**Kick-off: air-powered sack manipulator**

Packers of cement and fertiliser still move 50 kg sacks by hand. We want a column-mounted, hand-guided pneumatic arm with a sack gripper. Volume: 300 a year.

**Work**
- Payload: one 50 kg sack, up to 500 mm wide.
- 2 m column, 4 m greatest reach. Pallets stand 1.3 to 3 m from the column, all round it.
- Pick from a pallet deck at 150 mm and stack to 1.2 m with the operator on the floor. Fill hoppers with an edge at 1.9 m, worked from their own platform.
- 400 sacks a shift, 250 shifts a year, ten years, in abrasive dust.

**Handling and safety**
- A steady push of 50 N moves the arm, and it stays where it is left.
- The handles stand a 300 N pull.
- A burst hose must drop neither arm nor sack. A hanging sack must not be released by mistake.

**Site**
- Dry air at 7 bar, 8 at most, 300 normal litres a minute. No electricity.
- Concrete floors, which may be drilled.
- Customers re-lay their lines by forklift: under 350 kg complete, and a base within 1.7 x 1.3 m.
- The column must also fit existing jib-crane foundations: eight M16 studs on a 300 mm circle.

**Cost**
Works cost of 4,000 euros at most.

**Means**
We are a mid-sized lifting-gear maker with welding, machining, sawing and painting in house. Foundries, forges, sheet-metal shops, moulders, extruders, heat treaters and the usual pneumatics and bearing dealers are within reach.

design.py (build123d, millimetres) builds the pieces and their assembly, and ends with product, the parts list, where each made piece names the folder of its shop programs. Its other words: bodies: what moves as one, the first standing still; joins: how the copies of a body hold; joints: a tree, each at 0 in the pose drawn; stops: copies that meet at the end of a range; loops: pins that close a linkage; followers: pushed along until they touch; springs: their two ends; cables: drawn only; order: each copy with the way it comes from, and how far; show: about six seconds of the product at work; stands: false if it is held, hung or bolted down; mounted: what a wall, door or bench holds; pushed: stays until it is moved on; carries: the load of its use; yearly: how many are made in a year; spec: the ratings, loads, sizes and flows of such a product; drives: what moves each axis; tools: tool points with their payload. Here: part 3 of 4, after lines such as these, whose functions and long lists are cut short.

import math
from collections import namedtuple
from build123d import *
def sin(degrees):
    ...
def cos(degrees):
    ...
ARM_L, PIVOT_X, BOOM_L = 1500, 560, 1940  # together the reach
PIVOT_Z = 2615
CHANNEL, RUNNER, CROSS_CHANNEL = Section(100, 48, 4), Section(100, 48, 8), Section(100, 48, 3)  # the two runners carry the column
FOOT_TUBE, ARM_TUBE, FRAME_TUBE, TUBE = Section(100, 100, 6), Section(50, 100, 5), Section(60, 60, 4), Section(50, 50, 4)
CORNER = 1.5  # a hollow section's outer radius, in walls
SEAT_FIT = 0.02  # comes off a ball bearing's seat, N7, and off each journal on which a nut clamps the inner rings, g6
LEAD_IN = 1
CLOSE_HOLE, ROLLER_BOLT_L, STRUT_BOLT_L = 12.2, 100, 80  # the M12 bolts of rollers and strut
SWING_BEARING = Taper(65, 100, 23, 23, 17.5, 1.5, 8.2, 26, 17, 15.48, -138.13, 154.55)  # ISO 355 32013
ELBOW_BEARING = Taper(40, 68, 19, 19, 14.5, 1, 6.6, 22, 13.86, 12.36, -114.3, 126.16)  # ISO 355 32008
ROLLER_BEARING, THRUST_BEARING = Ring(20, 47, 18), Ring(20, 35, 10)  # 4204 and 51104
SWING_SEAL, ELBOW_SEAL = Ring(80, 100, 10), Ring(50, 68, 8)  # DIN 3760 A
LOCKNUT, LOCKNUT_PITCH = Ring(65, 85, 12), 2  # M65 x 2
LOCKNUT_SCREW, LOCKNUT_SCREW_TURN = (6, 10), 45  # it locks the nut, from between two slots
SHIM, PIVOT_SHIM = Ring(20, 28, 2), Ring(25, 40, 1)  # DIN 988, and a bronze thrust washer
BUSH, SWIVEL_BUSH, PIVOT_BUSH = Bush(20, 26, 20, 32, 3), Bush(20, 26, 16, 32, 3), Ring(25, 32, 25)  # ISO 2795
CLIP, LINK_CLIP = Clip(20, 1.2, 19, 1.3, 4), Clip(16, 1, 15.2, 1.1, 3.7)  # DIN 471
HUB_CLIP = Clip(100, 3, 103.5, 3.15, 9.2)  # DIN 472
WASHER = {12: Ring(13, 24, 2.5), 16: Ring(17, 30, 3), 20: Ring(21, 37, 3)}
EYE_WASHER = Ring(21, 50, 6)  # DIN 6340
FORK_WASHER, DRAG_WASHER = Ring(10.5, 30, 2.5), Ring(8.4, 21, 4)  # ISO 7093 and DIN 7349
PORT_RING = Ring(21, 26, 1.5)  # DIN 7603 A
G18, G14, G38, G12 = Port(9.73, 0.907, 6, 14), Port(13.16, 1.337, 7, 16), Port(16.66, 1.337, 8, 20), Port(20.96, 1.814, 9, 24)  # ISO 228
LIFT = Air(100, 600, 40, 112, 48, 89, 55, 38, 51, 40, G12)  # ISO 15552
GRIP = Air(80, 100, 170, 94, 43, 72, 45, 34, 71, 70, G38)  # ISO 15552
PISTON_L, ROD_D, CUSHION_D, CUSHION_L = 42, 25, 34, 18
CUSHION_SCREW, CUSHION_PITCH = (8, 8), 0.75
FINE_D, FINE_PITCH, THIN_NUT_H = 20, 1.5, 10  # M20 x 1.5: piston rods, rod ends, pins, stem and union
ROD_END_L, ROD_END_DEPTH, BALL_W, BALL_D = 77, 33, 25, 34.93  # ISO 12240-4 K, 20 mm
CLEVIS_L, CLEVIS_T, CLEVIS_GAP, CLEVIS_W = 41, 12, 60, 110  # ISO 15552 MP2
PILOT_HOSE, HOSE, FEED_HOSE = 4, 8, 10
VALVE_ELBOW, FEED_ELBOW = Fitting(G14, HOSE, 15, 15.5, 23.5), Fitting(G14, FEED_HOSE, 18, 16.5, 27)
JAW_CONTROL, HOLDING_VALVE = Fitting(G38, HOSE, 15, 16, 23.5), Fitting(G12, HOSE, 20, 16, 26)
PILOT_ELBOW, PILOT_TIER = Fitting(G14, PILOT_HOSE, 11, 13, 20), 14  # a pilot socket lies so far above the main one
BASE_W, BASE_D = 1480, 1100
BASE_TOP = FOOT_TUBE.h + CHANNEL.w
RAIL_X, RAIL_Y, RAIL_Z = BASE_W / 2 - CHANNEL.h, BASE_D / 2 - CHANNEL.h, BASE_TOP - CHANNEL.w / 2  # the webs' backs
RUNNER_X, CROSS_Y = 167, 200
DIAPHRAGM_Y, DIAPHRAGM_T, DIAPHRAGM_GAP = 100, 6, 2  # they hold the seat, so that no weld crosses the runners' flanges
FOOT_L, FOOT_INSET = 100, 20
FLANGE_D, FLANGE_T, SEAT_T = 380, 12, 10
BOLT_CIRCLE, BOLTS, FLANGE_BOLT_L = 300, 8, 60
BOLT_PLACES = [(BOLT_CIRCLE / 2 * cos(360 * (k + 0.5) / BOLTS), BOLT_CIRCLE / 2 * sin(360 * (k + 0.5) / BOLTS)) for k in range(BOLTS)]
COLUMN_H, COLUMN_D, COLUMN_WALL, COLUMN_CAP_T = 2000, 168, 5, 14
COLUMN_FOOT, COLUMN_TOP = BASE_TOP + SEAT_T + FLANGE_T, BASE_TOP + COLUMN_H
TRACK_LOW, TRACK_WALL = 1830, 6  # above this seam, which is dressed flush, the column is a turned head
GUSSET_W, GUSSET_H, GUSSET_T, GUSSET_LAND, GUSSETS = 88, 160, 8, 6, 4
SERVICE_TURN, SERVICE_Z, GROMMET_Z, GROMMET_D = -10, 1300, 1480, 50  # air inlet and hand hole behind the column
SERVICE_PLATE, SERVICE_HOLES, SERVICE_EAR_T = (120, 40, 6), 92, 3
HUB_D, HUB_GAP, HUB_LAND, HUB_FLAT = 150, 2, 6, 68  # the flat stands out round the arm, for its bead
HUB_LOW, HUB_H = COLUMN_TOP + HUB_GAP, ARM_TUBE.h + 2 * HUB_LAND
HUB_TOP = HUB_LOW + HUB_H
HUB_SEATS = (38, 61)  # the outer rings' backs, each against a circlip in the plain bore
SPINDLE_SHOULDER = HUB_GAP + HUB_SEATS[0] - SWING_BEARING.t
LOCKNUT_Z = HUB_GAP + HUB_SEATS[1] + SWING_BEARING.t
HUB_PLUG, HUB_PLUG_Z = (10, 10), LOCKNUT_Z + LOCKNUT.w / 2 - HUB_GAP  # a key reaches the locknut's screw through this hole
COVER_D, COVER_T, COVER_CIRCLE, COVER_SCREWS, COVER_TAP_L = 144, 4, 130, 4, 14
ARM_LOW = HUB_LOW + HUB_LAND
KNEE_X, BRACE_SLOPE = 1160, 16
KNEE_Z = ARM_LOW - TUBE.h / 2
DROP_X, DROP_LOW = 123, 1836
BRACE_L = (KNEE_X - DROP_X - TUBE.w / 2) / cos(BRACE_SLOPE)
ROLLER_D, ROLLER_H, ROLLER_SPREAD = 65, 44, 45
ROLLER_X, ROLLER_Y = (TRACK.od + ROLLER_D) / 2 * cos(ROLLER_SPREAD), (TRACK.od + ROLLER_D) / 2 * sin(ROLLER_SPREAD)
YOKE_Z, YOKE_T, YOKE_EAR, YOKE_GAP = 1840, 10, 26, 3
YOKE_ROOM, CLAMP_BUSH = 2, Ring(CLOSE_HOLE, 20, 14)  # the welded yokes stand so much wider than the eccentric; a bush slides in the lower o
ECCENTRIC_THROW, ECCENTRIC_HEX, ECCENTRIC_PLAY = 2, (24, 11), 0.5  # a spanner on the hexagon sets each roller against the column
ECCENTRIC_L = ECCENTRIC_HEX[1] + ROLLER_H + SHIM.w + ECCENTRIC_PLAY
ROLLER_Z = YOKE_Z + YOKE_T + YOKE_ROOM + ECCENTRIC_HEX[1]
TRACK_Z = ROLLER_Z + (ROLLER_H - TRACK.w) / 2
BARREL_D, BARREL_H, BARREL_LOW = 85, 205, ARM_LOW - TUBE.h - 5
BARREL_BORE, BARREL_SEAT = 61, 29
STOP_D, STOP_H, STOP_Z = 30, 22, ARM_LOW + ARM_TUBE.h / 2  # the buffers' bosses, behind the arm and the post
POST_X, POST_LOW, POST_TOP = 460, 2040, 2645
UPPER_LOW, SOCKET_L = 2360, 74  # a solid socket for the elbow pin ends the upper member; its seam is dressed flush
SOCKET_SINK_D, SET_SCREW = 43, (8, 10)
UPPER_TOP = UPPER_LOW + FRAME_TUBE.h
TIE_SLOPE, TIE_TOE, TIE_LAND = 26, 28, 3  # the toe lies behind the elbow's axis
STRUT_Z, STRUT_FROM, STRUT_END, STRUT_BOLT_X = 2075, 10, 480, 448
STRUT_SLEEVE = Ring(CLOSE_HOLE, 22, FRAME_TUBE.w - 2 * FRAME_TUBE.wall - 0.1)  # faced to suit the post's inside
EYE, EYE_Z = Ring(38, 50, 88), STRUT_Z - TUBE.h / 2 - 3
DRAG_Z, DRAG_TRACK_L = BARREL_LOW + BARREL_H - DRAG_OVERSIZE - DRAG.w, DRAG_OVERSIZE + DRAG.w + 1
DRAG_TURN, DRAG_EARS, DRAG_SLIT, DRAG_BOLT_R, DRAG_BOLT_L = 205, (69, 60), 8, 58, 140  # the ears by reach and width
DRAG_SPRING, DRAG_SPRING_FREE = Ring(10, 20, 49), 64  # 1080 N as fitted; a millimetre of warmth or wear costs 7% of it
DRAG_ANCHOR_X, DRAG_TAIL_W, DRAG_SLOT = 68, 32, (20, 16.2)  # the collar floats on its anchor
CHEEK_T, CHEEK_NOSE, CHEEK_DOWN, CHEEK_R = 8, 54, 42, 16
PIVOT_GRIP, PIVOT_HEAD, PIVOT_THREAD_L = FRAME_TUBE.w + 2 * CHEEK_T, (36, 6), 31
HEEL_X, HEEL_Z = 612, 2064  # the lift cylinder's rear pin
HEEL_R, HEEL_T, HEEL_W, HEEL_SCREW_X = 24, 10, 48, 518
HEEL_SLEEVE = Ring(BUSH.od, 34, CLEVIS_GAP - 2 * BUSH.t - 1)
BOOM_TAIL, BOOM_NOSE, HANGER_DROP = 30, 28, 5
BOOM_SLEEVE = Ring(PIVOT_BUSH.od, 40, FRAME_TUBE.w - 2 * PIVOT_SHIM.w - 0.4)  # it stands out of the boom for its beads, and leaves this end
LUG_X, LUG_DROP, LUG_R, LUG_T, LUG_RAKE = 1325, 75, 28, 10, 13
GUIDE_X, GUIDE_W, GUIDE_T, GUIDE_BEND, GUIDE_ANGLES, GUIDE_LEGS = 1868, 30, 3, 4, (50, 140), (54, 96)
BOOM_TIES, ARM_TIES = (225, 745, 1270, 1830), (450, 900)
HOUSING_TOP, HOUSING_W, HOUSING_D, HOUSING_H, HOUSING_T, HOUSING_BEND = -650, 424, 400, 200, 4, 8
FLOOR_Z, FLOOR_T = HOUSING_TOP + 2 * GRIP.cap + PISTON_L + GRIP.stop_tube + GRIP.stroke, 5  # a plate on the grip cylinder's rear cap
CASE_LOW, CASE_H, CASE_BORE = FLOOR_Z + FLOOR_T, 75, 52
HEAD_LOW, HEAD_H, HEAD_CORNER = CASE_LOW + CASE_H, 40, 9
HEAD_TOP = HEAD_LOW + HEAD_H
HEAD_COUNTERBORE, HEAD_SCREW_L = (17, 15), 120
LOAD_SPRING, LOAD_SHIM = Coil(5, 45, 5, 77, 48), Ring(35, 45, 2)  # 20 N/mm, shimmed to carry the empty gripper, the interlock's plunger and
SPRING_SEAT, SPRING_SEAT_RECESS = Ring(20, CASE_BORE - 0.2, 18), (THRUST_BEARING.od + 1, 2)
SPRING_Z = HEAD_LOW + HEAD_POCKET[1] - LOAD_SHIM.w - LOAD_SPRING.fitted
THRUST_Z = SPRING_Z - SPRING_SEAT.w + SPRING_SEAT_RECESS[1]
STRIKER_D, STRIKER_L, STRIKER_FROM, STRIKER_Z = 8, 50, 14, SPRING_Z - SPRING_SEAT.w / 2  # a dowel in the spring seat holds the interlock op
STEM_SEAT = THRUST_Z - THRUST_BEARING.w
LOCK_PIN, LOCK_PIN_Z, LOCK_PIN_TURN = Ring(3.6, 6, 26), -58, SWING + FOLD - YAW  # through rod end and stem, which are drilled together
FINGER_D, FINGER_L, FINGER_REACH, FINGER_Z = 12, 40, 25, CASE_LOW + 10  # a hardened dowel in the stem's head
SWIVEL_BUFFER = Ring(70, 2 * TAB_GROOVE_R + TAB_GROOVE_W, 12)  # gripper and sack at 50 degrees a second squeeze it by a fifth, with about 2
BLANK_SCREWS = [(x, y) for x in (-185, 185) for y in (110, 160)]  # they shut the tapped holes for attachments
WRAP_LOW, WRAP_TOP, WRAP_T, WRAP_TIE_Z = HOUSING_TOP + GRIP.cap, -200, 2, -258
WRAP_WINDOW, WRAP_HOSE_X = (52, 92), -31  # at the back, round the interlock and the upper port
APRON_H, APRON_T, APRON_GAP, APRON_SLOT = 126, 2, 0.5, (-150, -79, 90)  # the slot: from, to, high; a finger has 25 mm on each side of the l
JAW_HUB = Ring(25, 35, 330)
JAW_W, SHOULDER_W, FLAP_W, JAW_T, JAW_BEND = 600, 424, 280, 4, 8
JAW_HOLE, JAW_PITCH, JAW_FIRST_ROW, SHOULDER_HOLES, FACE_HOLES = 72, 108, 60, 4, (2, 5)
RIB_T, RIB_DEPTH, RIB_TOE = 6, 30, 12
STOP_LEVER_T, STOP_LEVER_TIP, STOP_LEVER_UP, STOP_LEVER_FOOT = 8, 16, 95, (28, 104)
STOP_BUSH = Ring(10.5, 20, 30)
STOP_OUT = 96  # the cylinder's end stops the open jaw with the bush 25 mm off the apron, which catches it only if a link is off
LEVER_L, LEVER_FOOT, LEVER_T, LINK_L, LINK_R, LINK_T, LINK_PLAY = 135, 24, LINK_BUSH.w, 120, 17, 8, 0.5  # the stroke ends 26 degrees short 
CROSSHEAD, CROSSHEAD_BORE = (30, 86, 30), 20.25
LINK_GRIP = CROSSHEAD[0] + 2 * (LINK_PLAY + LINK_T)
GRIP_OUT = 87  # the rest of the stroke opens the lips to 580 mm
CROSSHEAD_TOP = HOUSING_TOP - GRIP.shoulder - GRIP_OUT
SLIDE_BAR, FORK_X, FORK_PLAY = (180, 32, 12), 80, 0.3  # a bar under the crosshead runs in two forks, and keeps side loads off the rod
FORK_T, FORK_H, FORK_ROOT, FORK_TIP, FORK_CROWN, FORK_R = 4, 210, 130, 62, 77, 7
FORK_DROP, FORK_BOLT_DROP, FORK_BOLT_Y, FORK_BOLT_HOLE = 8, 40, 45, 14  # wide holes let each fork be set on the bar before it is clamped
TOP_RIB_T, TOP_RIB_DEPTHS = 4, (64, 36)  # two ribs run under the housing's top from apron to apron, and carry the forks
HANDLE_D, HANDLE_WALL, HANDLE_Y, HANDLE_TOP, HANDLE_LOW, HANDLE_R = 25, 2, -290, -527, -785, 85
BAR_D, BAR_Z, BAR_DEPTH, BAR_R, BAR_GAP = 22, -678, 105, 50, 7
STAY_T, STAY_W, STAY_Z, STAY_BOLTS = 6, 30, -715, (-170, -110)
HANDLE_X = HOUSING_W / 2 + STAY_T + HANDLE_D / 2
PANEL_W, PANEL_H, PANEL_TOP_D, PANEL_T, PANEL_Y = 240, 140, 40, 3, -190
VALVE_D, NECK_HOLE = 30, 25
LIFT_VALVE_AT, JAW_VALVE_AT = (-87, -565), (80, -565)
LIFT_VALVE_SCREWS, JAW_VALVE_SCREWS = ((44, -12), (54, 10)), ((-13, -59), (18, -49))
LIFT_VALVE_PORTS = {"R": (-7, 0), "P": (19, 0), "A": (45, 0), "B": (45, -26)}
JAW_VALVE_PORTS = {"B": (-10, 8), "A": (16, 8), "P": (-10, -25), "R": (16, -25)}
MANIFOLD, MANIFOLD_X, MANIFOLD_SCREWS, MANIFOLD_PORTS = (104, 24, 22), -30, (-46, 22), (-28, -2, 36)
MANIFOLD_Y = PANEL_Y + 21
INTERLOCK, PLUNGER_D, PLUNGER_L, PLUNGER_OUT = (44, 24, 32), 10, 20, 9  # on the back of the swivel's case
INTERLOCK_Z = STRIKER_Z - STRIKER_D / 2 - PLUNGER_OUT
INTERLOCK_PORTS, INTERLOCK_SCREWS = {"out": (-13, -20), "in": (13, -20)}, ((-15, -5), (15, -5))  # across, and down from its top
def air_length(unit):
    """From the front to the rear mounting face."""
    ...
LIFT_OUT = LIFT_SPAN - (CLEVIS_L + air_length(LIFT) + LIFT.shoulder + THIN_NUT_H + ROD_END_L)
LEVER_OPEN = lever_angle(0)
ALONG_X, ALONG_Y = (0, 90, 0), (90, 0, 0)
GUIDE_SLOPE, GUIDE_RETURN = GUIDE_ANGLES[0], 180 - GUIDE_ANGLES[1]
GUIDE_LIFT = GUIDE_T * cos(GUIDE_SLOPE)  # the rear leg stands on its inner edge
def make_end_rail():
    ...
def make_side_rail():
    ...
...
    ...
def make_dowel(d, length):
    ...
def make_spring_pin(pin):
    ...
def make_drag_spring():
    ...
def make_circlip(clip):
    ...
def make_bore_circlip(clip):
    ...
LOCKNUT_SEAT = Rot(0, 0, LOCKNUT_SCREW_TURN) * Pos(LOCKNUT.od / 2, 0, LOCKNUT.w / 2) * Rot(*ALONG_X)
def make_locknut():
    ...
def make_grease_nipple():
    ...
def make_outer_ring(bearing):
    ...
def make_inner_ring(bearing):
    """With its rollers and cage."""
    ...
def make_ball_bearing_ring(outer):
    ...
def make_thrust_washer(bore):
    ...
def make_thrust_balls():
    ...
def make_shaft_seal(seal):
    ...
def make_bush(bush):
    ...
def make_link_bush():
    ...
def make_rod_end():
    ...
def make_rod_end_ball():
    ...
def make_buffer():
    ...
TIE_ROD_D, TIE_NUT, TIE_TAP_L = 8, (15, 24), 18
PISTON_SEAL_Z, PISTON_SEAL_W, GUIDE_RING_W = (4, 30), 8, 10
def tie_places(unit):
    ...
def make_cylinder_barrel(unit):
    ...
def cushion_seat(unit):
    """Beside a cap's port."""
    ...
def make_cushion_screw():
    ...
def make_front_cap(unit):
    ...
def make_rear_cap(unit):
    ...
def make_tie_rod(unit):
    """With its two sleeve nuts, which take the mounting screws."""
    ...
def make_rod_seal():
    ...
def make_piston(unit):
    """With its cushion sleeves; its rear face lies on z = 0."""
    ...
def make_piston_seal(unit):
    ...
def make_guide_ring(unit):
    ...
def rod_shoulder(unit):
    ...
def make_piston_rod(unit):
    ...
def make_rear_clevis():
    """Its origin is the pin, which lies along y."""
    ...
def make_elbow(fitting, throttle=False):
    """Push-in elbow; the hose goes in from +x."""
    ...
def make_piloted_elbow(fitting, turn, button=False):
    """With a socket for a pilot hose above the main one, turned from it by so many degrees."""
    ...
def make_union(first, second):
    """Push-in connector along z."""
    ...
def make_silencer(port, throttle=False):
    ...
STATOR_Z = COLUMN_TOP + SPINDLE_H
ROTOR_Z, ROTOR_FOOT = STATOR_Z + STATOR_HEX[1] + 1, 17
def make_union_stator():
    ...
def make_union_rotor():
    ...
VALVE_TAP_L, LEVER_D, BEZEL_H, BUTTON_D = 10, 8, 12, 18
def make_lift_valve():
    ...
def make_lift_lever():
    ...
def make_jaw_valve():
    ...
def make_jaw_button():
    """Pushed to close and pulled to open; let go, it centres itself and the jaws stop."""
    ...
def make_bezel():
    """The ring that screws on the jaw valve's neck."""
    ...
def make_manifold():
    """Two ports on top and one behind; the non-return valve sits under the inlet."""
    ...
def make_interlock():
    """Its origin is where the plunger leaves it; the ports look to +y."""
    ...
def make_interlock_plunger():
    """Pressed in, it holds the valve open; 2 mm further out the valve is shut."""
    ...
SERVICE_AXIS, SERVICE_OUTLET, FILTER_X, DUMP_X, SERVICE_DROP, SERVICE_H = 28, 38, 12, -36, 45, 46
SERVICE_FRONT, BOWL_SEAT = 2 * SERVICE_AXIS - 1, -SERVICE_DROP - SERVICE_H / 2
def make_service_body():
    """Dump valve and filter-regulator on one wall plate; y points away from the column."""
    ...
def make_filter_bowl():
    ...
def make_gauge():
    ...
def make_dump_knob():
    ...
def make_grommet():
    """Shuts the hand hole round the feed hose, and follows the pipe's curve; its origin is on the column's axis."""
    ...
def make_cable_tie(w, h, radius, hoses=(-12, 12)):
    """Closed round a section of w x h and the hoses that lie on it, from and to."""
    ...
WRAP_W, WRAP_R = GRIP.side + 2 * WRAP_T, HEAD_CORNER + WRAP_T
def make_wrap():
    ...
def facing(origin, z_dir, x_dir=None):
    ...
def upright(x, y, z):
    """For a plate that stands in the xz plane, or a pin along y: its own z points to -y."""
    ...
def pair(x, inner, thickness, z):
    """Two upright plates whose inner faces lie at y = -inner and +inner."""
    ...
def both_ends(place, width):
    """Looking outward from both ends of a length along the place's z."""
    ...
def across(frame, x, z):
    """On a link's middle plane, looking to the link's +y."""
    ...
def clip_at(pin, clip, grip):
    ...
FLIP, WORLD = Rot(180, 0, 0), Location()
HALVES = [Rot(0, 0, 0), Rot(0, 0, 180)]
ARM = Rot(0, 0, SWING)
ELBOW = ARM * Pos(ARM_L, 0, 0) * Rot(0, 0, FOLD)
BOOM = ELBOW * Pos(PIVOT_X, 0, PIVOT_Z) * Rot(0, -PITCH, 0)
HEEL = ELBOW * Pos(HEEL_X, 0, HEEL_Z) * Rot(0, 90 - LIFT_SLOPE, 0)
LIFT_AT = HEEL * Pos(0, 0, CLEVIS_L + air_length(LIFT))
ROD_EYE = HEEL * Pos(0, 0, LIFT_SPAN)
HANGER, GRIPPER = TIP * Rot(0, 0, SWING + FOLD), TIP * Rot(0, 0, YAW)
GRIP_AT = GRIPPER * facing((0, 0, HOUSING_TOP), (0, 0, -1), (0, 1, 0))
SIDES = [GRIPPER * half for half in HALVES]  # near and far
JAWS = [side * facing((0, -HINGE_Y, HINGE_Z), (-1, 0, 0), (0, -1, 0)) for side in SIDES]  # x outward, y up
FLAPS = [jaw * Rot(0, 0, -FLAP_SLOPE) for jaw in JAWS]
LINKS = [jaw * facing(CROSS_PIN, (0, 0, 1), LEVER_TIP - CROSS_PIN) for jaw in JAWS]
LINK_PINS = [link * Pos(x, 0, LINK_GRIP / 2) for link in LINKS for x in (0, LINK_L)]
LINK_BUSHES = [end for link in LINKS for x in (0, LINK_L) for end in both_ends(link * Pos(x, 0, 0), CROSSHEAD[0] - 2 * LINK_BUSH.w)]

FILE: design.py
STOP_BOLTS = [jaw * Pos(STOP_OUT, STOP_LEVER_UP, JAW_PITCH + STOP_LEVER_T / 2) for jaw in JAWS]
HINGE_SPACERS = [end * FLIP for jaw in JAWS for end in both_ends(jaw, HOUSING_W - 2 * HOUSING_T)]
SHAFTS = [jaw * Pos(0, 0, (HOUSING_W + PIN_PLAY) / 2) for jaw in JAWS]
STAY_SEATS = [GRIPPER * facing((side * (HOUSING_W / 2 + STAY_T), y, STAY_Z), (side, 0, 0)) for side in (-1, 1) for y in STAY_BOLTS]
FORKS = [side * facing((FORK_X - FORK_T / 2, 0, HOUSING_TOP - HOUSING_T), (1, 0, 0), (0, 0, -1)) for side in SIDES]  # where fork and rib meet: x down, z outward
FORK_SEATS = [fork * Pos(FORK_BOLT_DROP, side * FORK_BOLT_Y, FORK_T) for fork in FORKS for side in (-1, 1)]
BUFFER_MIDDLE = GRIPPER * Pos(0, 0, CASE_LOW + RING_ROOM_H - SWIVEL_BUFFER.w / 2)

ROLLERS = [ARM * Pos(ROLLER_X, side * ROLLER_Y, ROLLER_Z) for side in (-1, 1)]
ROLLER_SEATS = [roller * Pos(0, 0, z) for roller in ROLLERS for z in (0, ROLLER_H - ROLLER_BEARING.w)]
ECCENTRICS = [roller * Pos(0, 0, -ECCENTRIC_HEX[1]) * Rot(0, 0, side * (ROLLER_SPREAD - 90)) for side, roller in zip((-1, 1), ROLLERS)]
AXLES = [eccentric * Pos(ECCENTRIC_THROW, 0, ECCENTRIC_L + YOKE_T) for eccentric in ECCENTRICS]
CLAMP_BUSHES = [eccentric * Pos(ECCENTRIC_THROW, 0, 0) * FLIP for eccentric in ECCENTRICS]
SWING_SEATS = [Pos(0, 0, HUB_LOW + HUB_SEATS[0]) * FLIP, Pos(0, 0, HUB_LOW + HUB_SEATS[1])]
HUB_AT = ARM * Pos(0, 0, HUB_LOW)
LOCKNUT_AT = ARM * Pos(0, 0, COLUMN_TOP + LOCKNUT_Z) * Rot(0, 0, 90 - LOCKNUT_SCREW_TURN)  # the arm is swung until the hub's hole faces the screw
BARREL_AT = ARM * Pos(ARM_L, 0, BARREL_LOW)
BARREL_MIDDLE = BARREL_AT * Pos(0, 0, BARREL_H / 2)
ELBOW_SEATS = both_ends(BARREL_MIDDLE, BARREL_H - 2 * BARREL_SEAT)
STOPS = [across(ARM, ARM_L - POST_X, STOP_Z) * Pos(0, 0, ARM_TUBE.w / 2), across(ELBOW, POST_X, STOP_Z) * FLIP * Pos(0, 0, FRAME_TUBE.w / 2)]
STRUT_BOLT = across(ELBOW, STRUT_BOLT_X, STRUT_Z) * Pos(0, 0, FRAME_TUBE.w / 2)
PIVOT, HEEL_AXIS = across(BOOM, 0, 0), across(ELBOW, HEEL_X, HEEL_Z)
LUG_AXIS, TIP_AXIS = across(BOOM, LUG_X, -LUG_DROP), across(BOOM, BOOM_L, -HANGER_DROP)
PIVOT_PIN, HEEL_PIN = PIVOT * Pos(0, 0, PIVOT_GRIP / 2), HEEL_AXIS * Pos(0, 0, CLEVIS_W / 2)
EYE_PINS = [axis * Pos(0, 0, TUBE.w / 2) for axis in (LUG_AXIS, TIP_AXIS)]

NUT_SEAT = ELBOW * Pos(0, 0, EYE_Z) * FLIP
DRAG_AT = ELBOW * Pos(0, 0, DRAG_Z)
DRAG_SEATS = [*both_ends(DRAG_AT * DRAG_AXIS, DRAG_EARS[1]), DRAG_AT * Pos(DRAG_ANCHOR_X, 0, 0) * FLIP]  # bolt, spring and anchor
DRAG_BOLT, DRAG_STACK, DRAG_SCREW = (seat * Pos(0, 0, DRAG_WASHER.w) for seat in DRAG_SEATS)
PIVOT_NUT_SEAT = PIVOT_PIN * FLIP * Pos(0, 0, PIVOT_SHANK)

SERVICE_BACK = Rot(0, 0, SERVICE_TURN) * Pos(0, COLUMN_D / 2, 0)
SERVICE = SERVICE_BACK * Pos(0, SERVICE_PLATE[2], SERVICE_Z)
LIFT_VALVE, JAW_VALVE = (GRIPPER * upright(x, PANEL_Y + PANEL_T, z) for x, z in (LIFT_VALVE_AT, JAW_VALVE_AT))
MANIFOLD_AT = GRIPPER * Pos(MANIFOLD_X, MANIFOLD_Y, HOUSING_TOP + PANEL_H)
INTERLOCK_SEAT = GRIPPER * Pos(0, (GRIP.side + INTERLOCK[1]) / 2, INTERLOCK_Z)


def valve_port(valve, place, aim):
    return valve * Pos(*place, -VALVE_D) * Rot(0, 0, aim) * FLIP


def on_interlock(place, aim=0):
    """aim: 0 points an elbow down."""
    return INTERLOCK_SEAT * facing((place[0], INTERLOCK[1] / 2, place[1]), (0, 1, 0), (0, 0, -1)) * Rot(0, 0, aim)


def air_port(frame, unit, front, aim):
    """aim: 0 points an elbow along the rod."""
    z = -unit.cap / 2 if front else unit.cap / 2 - air_length(unit)
    return frame * facing((0, unit.side / 2, z), (0, 1, 0), (0, 0, 1)) * Rot(0, 0, aim)


GRIP_REAR = GRIP_AT * Rot(0, 0, -90)  # the rear cap is turned, so that its port lies at the back
FITTING = {
    "jaw P": valve_port(JAW_VALVE, JAW_VALVE_PORTS["P"], 180), "jaw A": valve_port(JAW_VALVE, JAW_VALVE_PORTS["A"], 90),
    "jaw B": valve_port(JAW_VALVE, JAW_VALVE_PORTS["B"], 90), "lift A": valve_port(LIFT_VALVE, LIFT_VALVE_PORTS["A"], 70),
    "to lift": MANIFOLD_AT * Pos(MANIFOLD_PORTS[0], 0, MANIFOLD[2]) * Rot(0, 0, 170), "interlock in": on_interlock(INTERLOCK_PORTS["in"]),
}
FEED_FITTING = {"inlet": MANIFOLD_AT * Pos(MANIFOLD_PORTS[1], 0, MANIFOLD[2]) * Rot(0, 0, 110),
                "service": SERVICE * facing((SERVICE_OUTLET, SERVICE_AXIS, -SERVICE_DROP), (1, 0, 0), (0, 0, 1))}
BRANCH_FITTING, PILOT_FITTING = on_interlock(INTERLOCK_PORTS["out"], 35), valve_port(LIFT_VALVE, LIFT_VALVE_PORTS["B"], 20)
RAISE_THROTTLE, LOWER_THROTTLE = valve_port(LIFT_VALVE, LIFT_VALVE_PORTS["P"], 120), valve_port(LIFT_VALVE, LIFT_VALVE_PORTS["R"], 0)
REDUCER = MANIFOLD_AT * facing((MANIFOLD_PORTS[2], MANIFOLD[1] / 2, MANIFOLD[2] / 2), (0, 1, 0), (0, 0, -1))
CLOSE_PORT, OPEN_PORT = air_port(GRIP_AT, GRIP, True, 180), air_port(GRIP_REAR, GRIP, False, 0)
LIFT_PORT = air_port(LIFT_AT, LIFT, False, -125) * Pos(0, 0, PORT_RING.w)
BRANCH_TURN, CLOSE_TURN = -35, -90  # of the pilot sockets
LOOP_UNIONS = [ELBOW * facing((-126, 0, 2406), (-cos(32), 0, sin(32))), BOOM * facing((78, 0, 48), (-cos(28), 0, sin(28)))]
DROP_UNION = GRIPPER * facing((-86, -20, -206), (sin(14), 0, cos(14)))  # like those in the loop, it hangs in its hose


def cylinder_places(frame, unit, out, rear):
    """Where the parts of a cylinder stand, with its rod out by so much."""
    piston, cap = frame * Pos(0, 0, unit.cap - air_length(unit) + out), rear * Pos(0, 0, -air_length(unit)) * Rot(0, 180, 0)
    return {"rear cap": cap, "cushion screws": [end * cushion_seat(unit) for end in (frame, cap)], "piston": piston, "rod seal": frame * Pos(0, 0, unit.nose - 10),
            "tie rods": [frame * Pos(x, y) for x, y in tie_places(unit)], "guide ring": piston * Pos(0, 0, (PISTON_L - GUIDE_RING_W) / 2),
            "seals": [piston * Pos(0, 0, PISTON_SEAL_Z[0]), piston * Pos(0, 0, PISTON_SEAL_Z[1] + PISTON_SEAL_W) * FLIP],
            "nut": piston * Pos(0, 0, rod_shoulder(unit))}


IN_LIFT, IN_GRIP = cylinder_places(LIFT_AT, LIFT, LIFT_OUT, LIFT_AT), cylinder_places(GRIP_AT, GRIP, GRIP_OUT, GRIP_REAR)


def placed(piece, places):
    return [place * piece for place in places]


if __name__ == "__main__":
    assembly = Compound(children=[
        # base
        *placed(make_foot(), [Pos(x * (BASE_W / 2 - FOOT_INSET - FOOT_L / 2), y * (BASE_D - FOOT_TUBE.w) / 2, FOOT_TUBE.h / 2) * half for y, half in zip((-1, 1), HALVES) for x in (-1, 1)]),  # Foot
        *placed(make_end_rail(), [half * facing((-BASE_W / 2, -RAIL_Y, RAIL_Z), (0, -1, 0), (1, 0, 0)) for half in HALVES]),  # End rail
        *placed(make_side_rail(), [half * facing((-RAIL_X, RAIL_Y, RAIL_Z), (-1, 0, 0), (0, -1, 0)) for half in HALVES]),  # Side rail
        *placed(make_runner(), [half * facing((-RUNNER_X, -RAIL_Y, RAIL_Z), (1, 0, 0), (0, 1, 0)) for half in HALVES]),  # Runner
        *placed(make_cross_member(), [facing((x, y - CHANNEL.h / 2, RAIL_Z), (0, 1, 0), (1, 0, 0)) for y in (-CROSS_Y, CROSS_Y) for x in (-RAIL_X, RUNNER_X)]),  # Cross member
        *placed(make_diaphragm(), [upright(0, side * DIAPHRAGM_Y + DIAPHRAGM_T / 2, RAIL_Z) for side in (-1, 1)]),  # Diaphragm
        Pos(RAIL_X + CHANNEL.h / 2 - 4, -RAIL_Y - CHANNEL.h / 2 + 4, BASE_TOP) * make_corner_boss(),  # Corner boss
        Pos(0, 0, BASE_TOP) * make_seat(),  # Seat
        # column
        Pos(0, 0, BASE_TOP + SEAT_T) * make_flange(),  # Flange
        Rot(0, 0, SERVICE_TURN) * Pos(0, 0, COLUMN_FOOT) * make_column(),  # Column
        *placed(make_gusset(), [Rot(0, 0, 360 * (k + 0.5) / GUSSETS) * upright(COLUMN_D / 2, GUSSET_T / 2, COLUMN_FOOT) for k in range(GUSSETS)]),  # Gusset
        Pos(0, 0, TRACK_LOW) * make_track_ring(),  # Track ring
        Pos(0, 0, TRACK_LOW) * make_column_head(),  # Column head
        Pos(0, 0, TRACK_Z) * make_track_band(),  # Track band
        Pos(0, 0, COLUMN_TOP - COLUMN_CAP_T) * make_column_cap(),  # Column cap
        Pos(0, 0, COLUMN_TOP) * make_spindle(),  # Spindle
        SERVICE * upright(0, 0, 0) * make_service_plate(),  # Service plate
        *placed(make_hex_bolt(16, FLANGE_BOLT_L), [Pos(x, y, COLUMN_FOOT) for x, y in BOLT_PLACES]),  # Flange bolt
        *placed(make_nut(16, nylon=True), [Pos(x, y, BASE_TOP - WASHER[16].w - RUNNER.wall * (abs(x) > abs(y))) * FLIP for x, y in BOLT_PLACES]),  # Flange nut
        *placed(make_ring(WASHER[16]), [Pos(x, y, BASE_TOP - RUNNER.wall * (abs(x) > abs(y))) * FLIP for x, y in BOLT_PLACES]),  # Flange washer
        # swing joint
        *placed(make_inner_ring(SWING_BEARING), SWING_SEATS),  # Swing bearing cone
        *placed(make_outer_ring(SWING_BEARING), SWING_SEATS),  # Swing bearing cup
        *placed(make_bore_circlip(HUB_CLIP), [seat * FLIP for seat in SWING_SEATS]),  # Hub circlip
        Pos(0, 0, COLUMN_TOP + SPINDLE_SHOULDER + SWING_BEARING.b) * make_swing_sleeve(),  # Swing sleeve
        Pos(0, 0, HUB_LOW) * make_shaft_seal(SWING_SEAL),  # Swing seal
        LOCKNUT_AT * make_locknut(),  # Locknut
        LOCKNUT_AT * LOCKNUT_SEAT * make_set_screw(*LOCKNUT_SCREW),  # Locknut screw
        HUB_AT * make_hub(),  # Hub
        HUB_AT * HUB_PLUG_SEAT.offset(-LEAD_IN / 2).location * make_set_screw(*HUB_PLUG),  # Hub plug
        ARM * Pos(0, 0, HUB_TOP) * make_hub_cover(),  # Hub cover
        *placed(make_button_screw(6, 12), [ARM * Pos(x, y, HUB_TOP + COVER_T) for x, y in COVER_PLACES]),  # Cover screw
        Pos(0, 0, STATOR_Z) * make_union_stator(),  # Rotary union stator
        ARM * Pos(0, 0, ROTOR_Z) * make_union_rotor(),  # Rotary union rotor
        # inner arm
        ARM * Pos(HUB_FLAT, 0, ARM_LOW + ARM_TUBE.h / 2) * make_arm_tube(),  # Arm tube
        ARM * Pos(KNEE_X, 0, KNEE_Z) * make_under_rail(),  # Under rail
        ARM * Pos(KNEE_X, 0, KNEE_Z) * Rot(0, -BRACE_SLOPE, 0) * Pos(-BRACE_L, 0, 0) * make_brace(),  # Brace
        ARM * Pos(DROP_X, 0, DROP_LOW) * Rot(0, -90, 0) * make_drop_post(),  # Drop post
        ARM * Pos(DROP_X, 0, DROP_LOW) * FLIP * make_drop_post_cap(),  # Drop post cap
        ARM * Pos(0, 0, YOKE_Z + YOKE_T + YOKE_ROOM + ECCENTRIC_L) * make_yoke(),  # Yoke
        ARM * Pos(0, 0, YOKE_Z) * make_lower_yoke(),  # Lower yoke
        *placed(make_roller(), ROLLERS),  # Roller
        *placed(make_ball_bearing_ring(outer=True), ROLLER_SEATS),  # Roller bearing outer ring
        *placed(make_ball_bearing_ring(outer=False), ROLLER_SEATS),  # Roller bearing inner ring
        *placed(make_ring(SHIM), [roller * Pos(0, 0, ROLLER_H) for roller in ROLLERS] + both_ends(LUG_AXIS, BALL_W + 0.4)),  # Shim
        *placed(make_roller_eccentric(), ECCENTRICS),  # Roller eccentric
        *placed(make_hex_bolt(12, ROLLER_BOLT_L), AXLES),  # Roller bolt
        *placed(make_clamp_bush(), CLAMP_BUSHES),  # Clamp bush
        *placed(make_nut(12, nylon=True), [bush * Pos(0, 0, CLAMP_BUSH.w) for bush in CLAMP_BUSHES]),  # Roller nut
        BARREL_AT * make_barrel(),  # Barrel
        *placed(make_stop_boss(), STOPS),  # Stop boss
        *placed(make_buffer(), [stop * Pos(0, 0, STOP_H) for stop in STOPS]),  # Buffer
        # elbow joint and frame
        *placed(make_outer_ring(ELBOW_BEARING), ELBOW_SEATS),  # Elbow bearing cup
        *placed(make_inner_ring(ELBOW_BEARING), ELBOW_SEATS),  # Elbow bearing cone
        *placed(make_shaft_seal(ELBOW_SEAL), [end * FLIP for end in both_ends(BARREL_MIDDLE, BARREL_H)]),  # Elbow seal
        ELBOW * Pos(0, 0, UPPER_LOW) * make_elbow_pin(),  # Elbow pin
        ELBOW * Pos(0, 0, UPPER_LOW) * make_elbow_socket(),  # Elbow socket
        ELBOW * upright(0, (SEAT_FIT - ELBOW_BEARING.bore) / 2 - SET_SCREW[1], UPPER_LOW + FRAME_TUBE.h / 2) * make_set_screw(*SET_SCREW),  # Socket screw
        DRAG_AT * make_drag_collar(),  # Drag collar
        *placed(make_ring(DRAG_WASHER), [*DRAG_SEATS, DRAG_STACK * Pos(0, 0, DRAG_SPRING.w)]),  # Drag washer
        DRAG_BOLT * make_cap_screw(8, DRAG_BOLT_L),  # Drag bolt
        DRAG_STACK * make_drag_spring(),  # Drag spring
        DRAG_STACK * Pos(0, 0, DRAG_SPRING.w + DRAG_WASHER.w) * make_nut(8, nylon=True),  # Drag nut
        DRAG_AT * Pos(DRAG_ANCHOR_X, 0, 0) * make_drag_anchor(),  # Drag anchor
        DRAG_SCREW * make_cap_screw(8, 35),  # Drag anchor screw
        ELBOW * Pos(SOCKET_L / 2, 0, UPPER_LOW + FRAME_TUBE.h / 2) * make_upper_member(),  # Upper member
        ELBOW * facing((POST_X, 0, POST_LOW), (-1, 0, 0), (0, 0, 1)) * make_post(),  # Post
        ELBOW * Pos(-TIE_TOE, 0, UPPER_TOP) * Rot(0, -TIE_SLOPE, 0) * Pos(0, 0, TIE_LAND - TUBE.h / 2) * make_tie(),  # Tie
        ELBOW * Pos(POST_X, 0, POST_TOP) * make_frame_cap(),  # Frame cap
        *placed(make_cheek(), [ELBOW * side for side in pair(PIVOT_X, FRAME_TUBE.w / 2, CHEEK_T, PIVOT_Z)]),  # Cheek
        *placed(make_heel_lug(), [ELBOW * side for side in pair(HEEL_X, HEEL_W / 2 - HEEL_T, HEEL_T, HEEL_Z)]),  # Heel lug
        HEEL_AXIS * Pos(0, 0, -HEEL_SLEEVE.w / 2) * make_heel_sleeve(),  # Heel sleeve
        across(ELBOW, HEEL_SCREW_X, HEEL_Z) * Pos(0, 0, HEEL_W / 2) * make_button_screw(6, 12),  # Earth screw
        ELBOW * Pos(0, 0, EYE_Z + EYE.w) * make_elbow_spacer(),  # Elbow spacer
        ELBOW * Pos(STRUT_FROM, 0, STRUT_Z) * make_strut(),  # Strut
        ELBOW * Pos(0, 0, EYE_Z) * make_strut_eye(),  # Strut eye
        across(ELBOW, STRUT_BOLT_X, STRUT_Z) * Pos(0, 0, -STRUT_SLEEVE.w / 2) * make_strut_sleeve(),  # Strut sleeve
        STRUT_BOLT * make_hex_bolt(12, STRUT_BOLT_L),  # Strut bolt
        STRUT_BOLT * FLIP * Pos(0, 0, FRAME_TUBE.w) * make_ring(WASHER[12]),  # Strut washer
        STRUT_BOLT * FLIP * Pos(0, 0, FRAME_TUBE.w + WASHER[12].w) * make_nut(12, nylon=True),  # Strut nut
        NUT_SEAT * make_ring(EYE_WASHER),  # Eye washer
        PIVOT_NUT_SEAT * make_ring(WASHER[FINE_D]),  # Pin washer
        *placed(make_nut(FINE_D, nylon=True), [NUT_SEAT * Pos(0, 0, EYE_WASHER.w), PIVOT_NUT_SEAT * Pos(0, 0, WASHER[FINE_D].w)]),  # Pin nut
        # boom
        BOOM * Pos(-BOOM_TAIL, 0, 0) * make_boom(),  # Boom
        PIVOT * Pos(0, 0, -BOOM_SLEEVE.w / 2) * make_boom_sleeve(),  # Boom sleeve
        *placed(sleeve(PIVOT_BUSH), [end * FLIP for end in both_ends(PIVOT, BOOM_SLEEVE.w)]),  # Pivot bush
        *placed(make_ring(PIVOT_SHIM), both_ends(PIVOT, FRAME_TUBE.w - 2 * PIVOT_SHIM.w)),  # Pivot shim
        PIVOT_PIN * make_pivot_pin(),  # Pivot pin
        *placed(make_grease_nipple(), [PIVOT_PIN * Pos(0, 0, PIVOT_HEAD[1]), BARREL_AT * NIPPLE_SEAT.location]),  # Grease nipple
        *placed(make_rod_lug(), [BOOM * side for side in pair(LUG_X, TUBE.w / 2 - LUG_T, LUG_T, -LUG_DROP)]),  # Rod lug
        BOOM * facing((GUIDE_X, 0, TUBE.h / 2 + GUIDE_LIFT), (sin(GUIDE_SLOPE), 0, -cos(GUIDE_SLOPE)), (cos(GUIDE_SLOPE), 0, sin(GUIDE_SLOPE))) * make_hose_guide(),  # Hose guide
        EYE_PINS[0] * make_rod_pin(),  # Rod pin
        EYE_PINS[1] * make_hanger_pin(),  # Hanger pin
        *placed(make_spacer_ring(), [roller * Pos(0, 0, ROLLER_BEARING.w) for roller in ROLLERS] + both_ends(TIP_AXIS, BALL_W + 0.4)),  # Spacer ring
        # lift cylinder
        HEEL_PIN * make_heel_pin(),  # Heel pin
        HEEL * make_rear_clevis(),  # Rear clevis
        *placed(make_cap_screw(10, 25), [HEEL * Pos(x, y, CLEVIS_L - CLEVIS_T) * FLIP for x, y in tie_places(LIFT)]),  # Clevis screw
        LIFT_AT * make_cylinder_barrel(LIFT),  # Lift cylinder barrel
        LIFT_AT * make_front_cap(LIFT),  # Lift cylinder front cap
        IN_LIFT["rear cap"] * make_rear_cap(LIFT),  # Lift cylinder rear cap
        *placed(make_tie_rod(LIFT), IN_LIFT["tie rods"]),  # Lift cylinder tie rod
        *placed(make_cushion_screw(), IN_LIFT["cushion screws"]),  # Lift cylinder cushion screw
        IN_LIFT["rod seal"] * make_rod_seal(),  # Lift cylinder rod seal
        IN_LIFT["piston"] * make_piston_rod(LIFT),  # Lift cylinder rod
        IN_LIFT["piston"] * make_piston(LIFT),  # Lift cylinder piston
        *placed(make_piston_seal(LIFT), IN_LIFT["seals"]),  # Lift cylinder piston seal
        IN_LIFT["guide ring"] * make_guide_ring(LIFT),  # Lift cylinder guide ring
        *placed(make_rod_end(), [ROD_EYE, HANGER]),  # Rod end
        *placed(make_rod_end_ball(), [ROD_EYE, HANGER]),  # Rod end ball
        *placed(make_nut(FINE_D, THIN_NUT_H), [IN_LIFT["nut"], HANGER * Pos(0, 0, -ROD_END_L) * FLIP]),  # Jam nut
        # hanger and swivel
        GRIPPER * Pos(0, 0, STEM_SEAT) * make_stem(),  # Stem
        HANGER * Pos(0, 0, LOCK_PIN_Z) * Rot(*ALONG_X) * make_spring_pin(LOCK_PIN),  # Lock pin
        GRIPPER * facing((-FINGER_REACH, 0, FINGER_Z), (1, 0, 0)) * make_dowel(FINGER_D, FINGER_L),  # Stop finger
        GRIPPER * Pos(0, 0, CASE_LOW) * make_stop_ring(),  # Stop ring
        *placed(make_swivel_buffer(), both_ends(BUFFER_MIDDLE, -SWIVEL_BUFFER.w)),  # Swivel buffer
        *placed(make_nut(FINE_D, THIN_NUT_H), [HANGER * Pos(0, 0, STEM_THREAD_END + k * THIN_NUT_H) * Rot(0, 0, 20 * k) for k in range(2)]),  # Stem nut
        GRIPPER * Pos(0, 0, THRUST_Z) * FLIP * make_thrust_washer(THRUST_BEARING.bore + 1),  # Thrust bearing housing washer
        GRIPPER * Pos(0, 0, THRUST_Z - THRUST_BEARING.w / 2) * make_thrust_balls(),  # Thrust bearing balls
        HANGER * Pos(0, 0, STEM_SEAT) * make_thrust_washer(THRUST_BEARING.bore),  # Thrust bearing shaft washer
        GRIPPER * Pos(0, 0, SPRING_Z - SPRING_SEAT.w) * make_spring_seat(),  # Spring seat
        GRIPPER * facing((0, STRIKER_FROM, STRIKER_Z), (0, 1, 0)) * make_dowel(STRIKER_D, STRIKER_L),  # Striker
        GRIPPER * Pos(0, 0, SPRING_Z) * make_load_spring(),  # Load spring
        GRIPPER * Pos(0, 0, SPRING_Z + LOAD_SPRING.fitted) * make_ring(LOAD_SHIM),  # Load shim
        GRIPPER * Pos(0, 0, FLOOR_Z) * make_swivel_floor(),  # Swivel floor
        GRIPPER * Pos(0, 0, CASE_LOW) * make_swivel_case(),  # Swivel case
        GRIPPER * Pos(0, 0, HEAD_LOW) * make_swivel_head(),  # Swivel head
        *placed(make_cap_screw(10, HEAD_SCREW_L), [GRIPPER * Pos(x, y, HEAD_TOP - HEAD_COUNTERBORE[1]) for x, y in tie_places(GRIP)]),  # Head screw
        GRIPPER * Pos(0, 0, WRAP_LOW) * make_wrap(),  # Cylinder wrap
        GRIPPER * facing((0, 0, WRAP_TIE_Z), (0, 1, 0), (0, 0, 1)) * make_cable_tie(WRAP_W, WRAP_W, WRAP_R, (WRAP_HOSE_X - FEED_HOSE / 2, WRAP_HOSE_X + FEED_HOSE / 2)),  # Wrap tie
        # gripper cylinder
        GRIP_AT * make_cylinder_barrel(GRIP),  # Grip cylinder barrel
        GRIP_AT * make_front_cap(GRIP),  # Grip cylinder front cap
        IN_GRIP["rear cap"] * make_rear_cap(GRIP),  # Grip cylinder rear cap
        *placed(make_tie_rod(GRIP), IN_GRIP["tie rods"]),  # Grip cylinder tie rod
        *placed(make_cushion_screw(), IN_GRIP["cushion screws"]),  # Grip cylinder cushion screw
        IN_GRIP["rod seal"] * make_rod_seal(),  # Grip cylinder rod seal
        IN_GRIP["piston"] * make_piston_rod(GRIP),  # Grip cylinder rod
        IN_GRIP["piston"] * make_piston(GRIP),  # Grip cylinder piston
        *placed(make_piston_seal(GRIP), IN_GRIP["seals"]),  # Grip cylinder piston seal
        IN_GRIP["guide ring"] * make_guide_ring(GRIP),  # Grip cylinder guide ring
        *placed(make_cap_screw(10, 20), [GRIP_AT * Pos(x, y, HOUSING_T) for x, y in tie_places(GRIP)]),  # Housing screw
        # housing and handle
        GRIPPER * facing((-HOUSING_W / 2, 0, HOUSING_LOW), (1, 0, 0), (0, 0, 1)) * make_housing(),  # Housing
        *placed(make_apron(), [side * upright(0, APRON_T - HOUSING_D / 2, HOUSING_TOP - HOUSING_T - APRON_H) for side in SIDES]),  # Apron

        *placed(make_housing_rib(), [fork * Pos(0, 0, -TOP_RIB_T) for fork in FORKS]),  # Housing rib
        *placed(make_guide_fork(), [fork * Pos(FORK_DROP, 0, 0) for fork in FORKS]),  # Guide fork
        *placed(make_ring(FORK_WASHER), FORK_SEATS),  # Fork washer
        *placed(make_hex_bolt(10, 25), [seat * Pos(0, 0, FORK_WASHER.w) for seat in FORK_SEATS]),  # Fork bolt
        *placed(make_nut(10, nylon=True), [seat * FLIP * Pos(0, 0, FORK_T + TOP_RIB_T) for seat in FORK_SEATS]),  # Fork nut
        *placed(make_button_screw(6, 8), [GRIPPER * Pos(x, y, HOUSING_TOP) for x, y in BLANK_SCREWS]),  # Blanking screw
        GRIPPER * facing((0, PANEL_Y, HOUSING_TOP), (0, 1, 0), (0, 0, 1)) * make_valve_panel(),  # Valve panel
        GRIPPER * upright(0, HANDLE_Y, HANDLE_LOW) * make_handle_loop(),  # Handle loop
        GRIPPER * Pos(0, HANDLE_Y - BAR_GAP, BAR_Z) * HALVES[1] * make_handle_bar(),  # Handle bar
        *placed(make_handle_cap(), [GRIPPER * Pos(x, HANDLE_Y, HANDLE_LOW) * FLIP for x in (-HANDLE_X, HANDLE_X)]),  # Handle cap
        *placed(make_handle_stay(), [GRIPPER * facing((side * HOUSING_W / 2, HANDLE_Y, STAY_Z), (side, 0, 0), (0, 1, 0)) for side in (-1, 1)]),  # Handle stay
        *placed(make_hex_bolt(10, 25), STAY_SEATS),  # Handle bolt
        *placed(make_nut(10, nylon=True), [seat * FLIP * Pos(0, 0, STAY_T + HOUSING_T) for seat in STAY_SEATS]),  # Handle nut
        # jaws and linkage
        *placed(make_hinge_shaft(), SHAFTS),  # Hinge shaft
        *placed(make_hinge_spacer(), HINGE_SPACERS),  # Hinge spacer
        *placed(make_jaw_hub(), [jaw * Pos(0, 0, -JAW_HUB.w / 2) for jaw in JAWS]),  # Jaw hub
        *placed(make_jaw(), [flap * upright(JAW_HUB.od / 2, JAW_T / 2, 0) for flap in FLAPS]),  # Jaw
        *placed(make_jaw_rib(), [flap * Pos(0, 0, z - RIB_T / 2) for flap in FLAPS for z in (-JAW_PITCH, JAW_PITCH)]),  # Jaw rib
        *placed(make_drive_lever(), [jaw * Rot(0, 0, LEVER_OPEN) * Pos(0, 0, z) for jaw in JAWS for z in (-CROSSHEAD[0] / 2, CROSSHEAD[0] / 2 - LEVER_T)]),  # Drive lever
        *placed(make_stop_lever(), [bolt * Pos(-STOP_OUT, -STOP_LEVER_UP, -STOP_LEVER_T) for bolt in STOP_BOLTS]),  # Stop lever
        *placed(make_hex_bolt(10, 55), STOP_BOLTS),  # Stop bolt
        *placed(make_stop_bush(), [bolt * FLIP * Pos(0, 0, STOP_LEVER_T) for bolt in STOP_BOLTS]),  # Stop bush
        *placed(make_nut(10, nylon=True), [bolt * FLIP * Pos(0, 0, STOP_LEVER_T + STOP_BUSH.w) for bolt in STOP_BOLTS]),  # Stop nut
        GRIPPER * Pos(0, 0, CROSSHEAD_TOP) * make_crosshead(),  # Crosshead
        GRIPPER * Pos(0, 0, CROSSHEAD_TOP - CROSSHEAD[2]) * make_slide_bar(),  # Slide bar
        IN_GRIP["nut"] * Pos(0, 0, CROSSHEAD[2] + SLIDE_BAR[2]) * make_nut(FINE_D, nylon=True),  # Crosshead nut
        *placed(make_link_bush(), LINK_BUSHES),  # Link bush
        *placed(make_link(), [link * Pos(0, 0, z) for link in LINKS for z in (-LINK_GRIP / 2, LINK_GRIP / 2 - LINK_T)]),  # Link
        *placed(make_link_pin(), LINK_PINS),  # Link pin
        *placed(make_circlip(LINK_CLIP), [clip_at(pin, LINK_CLIP, LINK_GRIP) for pin in LINK_PINS]),  # Link circlip
        # bushes and circlips of the 20 mm pins
        *placed(make_bush(BUSH), both_ends(HEEL_AXIS, HEEL_SLEEVE.w)),  # Heel bush
        GRIPPER * Pos(0, 0, HEAD_TOP) * make_bush(SWIVEL_BUSH),  # Swivel bush
        *placed(make_bush(BUSH), [end for jaw in JAWS for end in both_ends(jaw, JAW_HUB.w)]),  # Jaw bush
        *placed(make_circlip(CLIP), [clip_at(pin, CLIP, TUBE.w) for pin in EYE_PINS]),  # Eye circlip
        *placed(make_circlip(CLIP), [HEEL_PIN, clip_at(HEEL_PIN, CLIP, CLEVIS_W)]),  # Heel circlip
        *placed(make_circlip(CLIP), [place for pin in SHAFTS for place in (pin, clip_at(pin, CLIP, HOUSING_W))]),  # Shaft circlip
        # air supply, valves and fittings
        SERVICE * make_service_body(),  # Service unit body
        SERVICE * Pos(FILTER_X, SERVICE_AXIS, BOWL_SEAT) * make_filter_bowl(),  # Service unit bowl
        SERVICE * facing((FILTER_X, SERVICE_FRONT, -SERVICE_DROP), (0, 1, 0)) * make_gauge(),  # Service unit gauge
        SERVICE * facing((DUMP_X, SERVICE_FRONT, -SERVICE_DROP), (0, 1, 0), (1, 0, 0)) * make_dump_knob(),  # Service unit knob
        *placed(make_button_screw(6, 10), [SERVICE * facing((x * SERVICE_HOLES / 2, SERVICE_EAR_T, 0), (0, 1, 0)) for x in (-1, 1)]),  # Service screw
        Rot(0, 0, SERVICE_TURN) * Pos(0, 0, GROMMET_Z) * make_grommet(),  # Grommet
        LIFT_VALVE * make_lift_valve(),  # Lift valve
        LIFT_VALVE * make_lift_lever(),  # Lift valve lever
        JAW_VALVE * make_jaw_valve(),  # Jaw valve
        JAW_VALVE * make_jaw_button(),  # Jaw valve button
        JAW_VALVE * Pos(0, 0, PANEL_T) * make_bezel(),  # Button bezel
        *placed(make_button_screw(4, 10), [valve * Pos(x, y, PANEL_T) for valve, screws in ((LIFT_VALVE, LIFT_VALVE_SCREWS), (JAW_VALVE, JAW_VALVE_SCREWS)) for x, y in screws]),  # Valve screw
        MANIFOLD_AT * make_manifold(),  # Manifold
        *placed(make_cap_screw(4, 35), [MANIFOLD_AT * Pos(x, 0, MANIFOLD[2]) for x in MANIFOLD_SCREWS]),  # Manifold screw
        *placed(make_nut(4, nylon=True), [MANIFOLD_AT * Pos(x, 0, -PANEL_T) * FLIP for x in MANIFOLD_SCREWS]),  # Manifold nut
        INTERLOCK_SEAT * make_interlock(),  # Interlock valve
        INTERLOCK_SEAT * make_interlock_plunger(),  # Interlock plunger
        *placed(make_cap_screw(4, 35), [on_interlock(place) for place in INTERLOCK_SCREWS]),  # Interlock screw
        *placed(make_elbow(VALVE_ELBOW), FITTING.values()),  # Valve elbow
        *placed(make_elbow(FEED_ELBOW), FEED_FITTING.values()),  # Feed elbow
        BRANCH_FITTING * make_piloted_elbow(VALVE_ELBOW, BRANCH_TURN),  # Branch elbow
        PILOT_FITTING * make_elbow(PILOT_ELBOW),  # Pilot elbow
        REDUCER * make_elbow(VALVE_ELBOW, throttle=True),  # Pressure reducer
        OPEN_PORT * make_elbow(JAW_CONTROL, throttle=True),  # Jaw flow control
        CLOSE_PORT * make_piloted_elbow(JAW_CONTROL, CLOSE_TURN, button=True),  # Jaw holding valve
        RAISE_THROTTLE * make_elbow(VALVE_ELBOW, throttle=True),  # Flow control
        LOWER_THROTTLE * make_silencer(G14, throttle=True),  # Lowering throttle
        LIFT_PORT * make_piloted_elbow(HOLDING_VALVE, 0, button=True),  # Lift holding valve
        LIFT_PORT * FLIP * make_ring(PORT_RING),  # Port ring
        air_port(LIFT_AT, LIFT, True, 0) * make_silencer(G12, throttle=True),  # Cylinder silencer
        valve_port(JAW_VALVE, JAW_VALVE_PORTS["R"], 0) * make_silencer(G14),  # Valve silencer
        *placed(make_union(FEED_HOSE, HOSE), LOOP_UNIONS),  # Reducing connector
        DROP_UNION * make_union(HOSE, HOSE),  # Hose connector
        *placed(make_cable_tie(ARM_TUBE.w, ARM_TUBE.h, CORNER * ARM_TUBE.wall), [ARM * Pos(x, 0, ARM_LOW + ARM_TUBE.h / 2) for x in ARM_TIES]),  # Arm tie
        *placed(make_cable_tie(TUBE.w, TUBE.h, CORNER * TUBE.wall), [BOOM * Pos(x, 0, 0) for x in BOOM_TIES]),  # Boom tie
    ])


# ================================================================ product
def spot(frame, *point):
    return [round(v, 3) for v in (frame * Pos(*point or (0, 0, 0))).position]


def way(frame, *direction):
    return [round(v, 6) for v in ((frame * Pos(*direction)).position - frame.position).normalized()]


def copies(name, *numbers):
    """copies("Pin", 4) gives four; copies("Pin", 3, 4) the third to the fourth."""
    first, last = (1, *(numbers or (1,)))[-2:]
    return [f"{name}-{k}" for k in range(first, last + 1)]


def singles(names):
    return [f"{name}-1" for name in names.split(", ")]


def made(names, material, finish):
    return {name: {"folder": name.lower().replace(" ", "_"), "material": material, "finish": finish} for name in names.split(", ")}


def standard(names, size, finish="zinc steel"):
    return {name: {"bought": size, "finish": finish} for name in names.split(", ")}


def bought(names, unit, material, finish, grams, *threads, **more):
    return {name: {"bought": unit, "material": material, "finish": finish, "grams": grams, **({"threads": list(threads)} if threads else {}), **more} for name in names.split(", ")}


def thread(d, pitch, start, end, male=False):
    return {"male": male, "d": d, "pitch": pitch, "from": list(start), "to": list(end)}


def stud(port):
    return thread(port.d, port.pitch, (0, 0, 0), (0, 0, -port.length), male=True)


def tapped(port, mouth, inward):
    return thread(port.d, port.pitch, mouth, Vector(mouth) + Vector(inward) * (port.length + 2))


def valve_threads(screws, ports):
    return [*(thread(4, 0.7, (x, y, 0), (x, y, -VALVE_TAP_L)) for x, y in screws), *(tapped(G14, (x, y, -VALVE_D), (0, 0, 1)) for x, y in ports.values())]


def cylinder_pieces(name, unit, sold, barrel_finish, cap_finish, grams):
    port, end, shoulder = tapped(unit.port, (0, unit.side / 2, -unit.cap / 2), (0, -1, 0)), -air_length(unit), rod_shoulder(unit)
    (barrel, front, rear, tie_rod, rod, piston), (d, long) = grams, CUSHION_SCREW
    cushion = thread(d, CUSHION_PITCH, spot(cushion_seat(unit)), spot(cushion_seat(unit), 0, 0, -long - 2))
    return {**bought(f"{name} barrel", sold, "aluminium", barrel_finish, barrel),
            **bought(f"{name} front cap", sold, "aluminium", cap_finish, front, port, cushion), **bought(f"{name} rear cap", sold, "aluminium", cap_finish, rear, port, cushion),
            **bought(f"{name} tie rod", sold, "steel", "zinc steel", tie_rod, thread(10, 1.5, (0, 0, 0), (0, 0, -TIE_TAP_L)), thread(10, 1.5, (0, 0, end), (0, 0, end + TIE_TAP_L))),
            **bought(f"{name} rod", sold, "chromed steel C45", "chrome", rod, thread(FINE_D, FINE_PITCH, (0, 0, shoulder), (0, 0, shoulder + unit.thread), male=True)),
            **bought(f"{name} piston", sold, "aluminium", "aluminium", piston),
            **bought(f"{name} cushion screw", sold, "brass", "nickel", 3, thread(d, CUSHION_PITCH, (0, 0, 0), (0, 0, -long), male=True)),
            **bought(f"{name} piston seal, {name} rod seal", sold, "rubber NBR", "black rubber", 10),
            **bought(f"{name} guide ring", sold, "acetal (POM)", "white plastic", 8)}


S235, S355, C45, ALLOY = "mild steel S235", "structural steel S355", "steel C45", "alloy steel 42CrMo4"
BASE_BLUE, COLUMN_BLUE, ARM_BLUE = "#16478f paint", "#0a4db8 paint", "#1c30cf paint"
SWING_TAPER, ELBOW_TAPER = "taper roller bearing 32013, 65 x 100 x 23", "taper roller bearing 32008, 40 x 68 x 19"
DOUBLE_ROW = "double-row ball bearing 4204-2RS, 12.5 kN static"
THRUST, ROD_END = "thrust ball bearing 51104, 20 x 35 x 10", "female rod end M20 x 1.5, right-hand, bore 20, 42.5 kN"
ROTARY_UNION = "rotary union for air, M20 x 1.5, 10 mm push-in at both ends, 10 bar"
SERVICE_UNIT = "air service unit G1/4 with coupling plug, lockable dump valve, filter-regulator and gauge, 10 bar"
LEVER_VALVE = "hand lever valve 4/3 G1/4, spring-centred, A shut and B vented at rest, 10 bar"
BUTTON_VALVE = "push-pull button valve 4/3 G1/4, closed centre, spring-centred, 10 bar"
PLUNGER_VALVE = "plunger poppet valve 2/2 G1/4, normally closed, free return flow, 3 mm stroke, 10 bar"
BEARING_STEEL, BRONZE = "bearing steel 100Cr6", "sintered bronze SINT-A50, oil-soaked"
PIECES = {
    **made("Foot, End rail, Side rail, Runner, Cross member, Diaphragm, Corner boss, Seat", S235, BASE_BLUE),
    **made("Flange, Gusset, Track ring, Service plate", S235, COLUMN_BLUE), **made("Column, Column head, Column cap, Spindle", S355, COLUMN_BLUE), **made("Track band", ALLOY, COLUMN_BLUE),
    **made("Hub cover, Drop post cap, Frame cap, Stop boss, Hose guide, Apron, Valve panel, Handle loop, Handle cap, Handle bar, Handle stay", S235, ARM_BLUE),
    **made("Hub, Arm tube, Under rail, Brace, Drop post, Yoke, Lower yoke, Barrel, Elbow socket, Upper member, Post, Tie, Cheek, Heel lug, Heel sleeve, Strut, Strut eye, Strut sleeve", S355, ARM_BLUE),
    **made("Boom, Boom sleeve, Rod lug, Housing, Housing rib, Jaw, Jaw hub, Jaw rib, Drive lever, Stop lever", S355, ARM_BLUE),
    **made("Elbow pin, Roller", ALLOY, "blackened steel"), **made("Stem", ALLOY, "zinc steel"), **made("Crosshead", C45, "blackened steel"),
    **made("Link, Swing sleeve, Stop ring, Swivel floor, Guide fork", S355, "blackened steel"), **made("Load spring", "spring steel", "blackened spring steel"),
    **made("Roller eccentric, Pivot pin, Rod pin, Hanger pin, Heel pin, Hinge shaft, Link pin, Elbow spacer, Hinge spacer, Spacer ring, Stop bush, Clamp bush, Drag anchor", C45, "zinc steel"),
    **made("Swivel head", "aluminium 6061-T6", "#77797c anodised aluminium"), **made("Swivel case", "aluminium 6061-T6", "anodised aluminium"),
    **made("Slide bar, Spring seat", "phosphor bronze", "bronze"), **made("Drag collar", "acetal (POM)", "#16248f plastic"), **made("Swivel buffer", "rubber NBR", "black rubber"),
    **standard("Flange bolt", f"ISO4017 M16x{FLANGE_BOLT_L}"), **standard("Flange nut", "ISO7040 M16"), **standard("Flange washer", "ISO7089 M16"),
    **standard("Strut bolt", f"ISO4017 M12x{STRUT_BOLT_L}"), **standard("Roller bolt", f"ISO4017 M12x{ROLLER_BOLT_L}"),
    **standard("Strut nut, Roller nut", "ISO7040 M12"), **standard("Strut washer", "ISO7089 M12"),
    **standard("Pin nut, Crosshead nut", "ISO10511 M20x1.5", "blackened steel"), **standard("Pin washer", "ISO7089 M20"),
    **standard("Jam nut", "ISO4035 M20x1.5"), **standard("Stem nut", "ISO4035 M20x1.5", "blackened steel"),
    **standard("Handle bolt, Fork bolt", "ISO4017 M10x25"), **standard("Stop bolt", "ISO4017 M10x55"), **standard("Handle nut, Stop nut, Fork nut", "ISO7040 M10"),
    **standard("Clevis screw", "ISO4762 M10x25", "blackened steel"), **standard("Head screw", f"ISO4762 M10x{HEAD_SCREW_L}"), **standard("Housing screw", "ISO4762 M10x20"),
    **standard("Cover screw, Earth screw", "ISO7380 M6x12"), **standard("Service screw", "ISO7380 M6x10"), **standard("Blanking screw", "ISO7380 M6x8"),
    **standard("Drag bolt", f"ISO4762 M8x{DRAG_BOLT_L}"), **standard("Drag anchor screw", "ISO4762 M8x35"), **standard("Drag nut", "ISO7040 M8"),
    **standard("Socket screw", "ISO4026 M{}x{}".format(*SET_SCREW), "blackened steel"), **standard("Striker", f"ISO2338 {STRIKER_D}x{STRIKER_L}", "ground steel"),
    **standard("Locknut screw", "ISO4026 M{}x{}".format(*LOCKNUT_SCREW), "blackened steel"), **standard("Hub plug", "ISO4026 M{}x{}".format(*HUB_PLUG)),
    **standard("Valve screw", "ISO7380 M4x10"), **standard("Manifold screw, Interlock screw", "ISO4762 M4x35"), **standard("Manifold nut", "ISO10511 M4"),
    **bought("Roller bearing outer ring", DOUBLE_ROW, BEARING_STEEL, "ground steel", 100), **bought("Roller bearing inner ring", DOUBLE_ROW, BEARING_STEEL, "ground steel", 40),
    **bought("Stop finger", "hardened dowel pin 12 m6 x 40, steel, ISO 8734", "hardened steel, 60 HRC", "ground steel", 35),
    **bought("Lock pin", "slotted spring pin ISO 8752 6 x 26, heavy duty, 26.04 kN", "spring steel", "oiled spring steel", 3.4),
    **bought("Swing bearing cup", SWING_TAPER, BEARING_STEEL, "ground steel", 200), **bought("Swing bearing cone", SWING_TAPER, BEARING_STEEL, "ground steel", 430),
    **bought("Elbow bearing cup", ELBOW_TAPER, BEARING_STEEL, "ground steel", 89), **bought("Elbow bearing cone", ELBOW_TAPER, BEARING_STEEL, "ground steel", 181),
    **bought("Thrust bearing housing washer, Thrust bearing shaft washer", THRUST, BEARING_STEEL, "ground steel", 14.6), **bought("Thrust bearing balls", THRUST, BEARING_STEEL, "bright steel", 9.8),
    **bought("Swing seal", "rotary shaft seal 80 x 100 x 10, type A, nbr", "rubber", "black rubber", 62),
    **bought("Elbow seal", "rotary shaft seal 50 x 68 x 8, type A, nbr", "rubber", "black rubber", 27),
    **bought("Locknut", "self-locking slotted bearing nut KMK 13, M65 x 2", "steel", "blackened steel", 200, thread(LOCKNUT.bore, LOCKNUT_PITCH, (0, 0, 0), (0, 0, LOCKNUT.w)),
             thread(LOCKNUT_SCREW[0], 1, spot(LOCKNUT_SEAT), spot(LOCKNUT_SEAT, 0, 0, -LOCKNUT_SCREW[1]))),
    **bought("Hub circlip", "bore circlip DIN 472 100 x 3, groove 103.5 x 3.15", "spring steel", "blackened spring steel", 43, flexible=True),
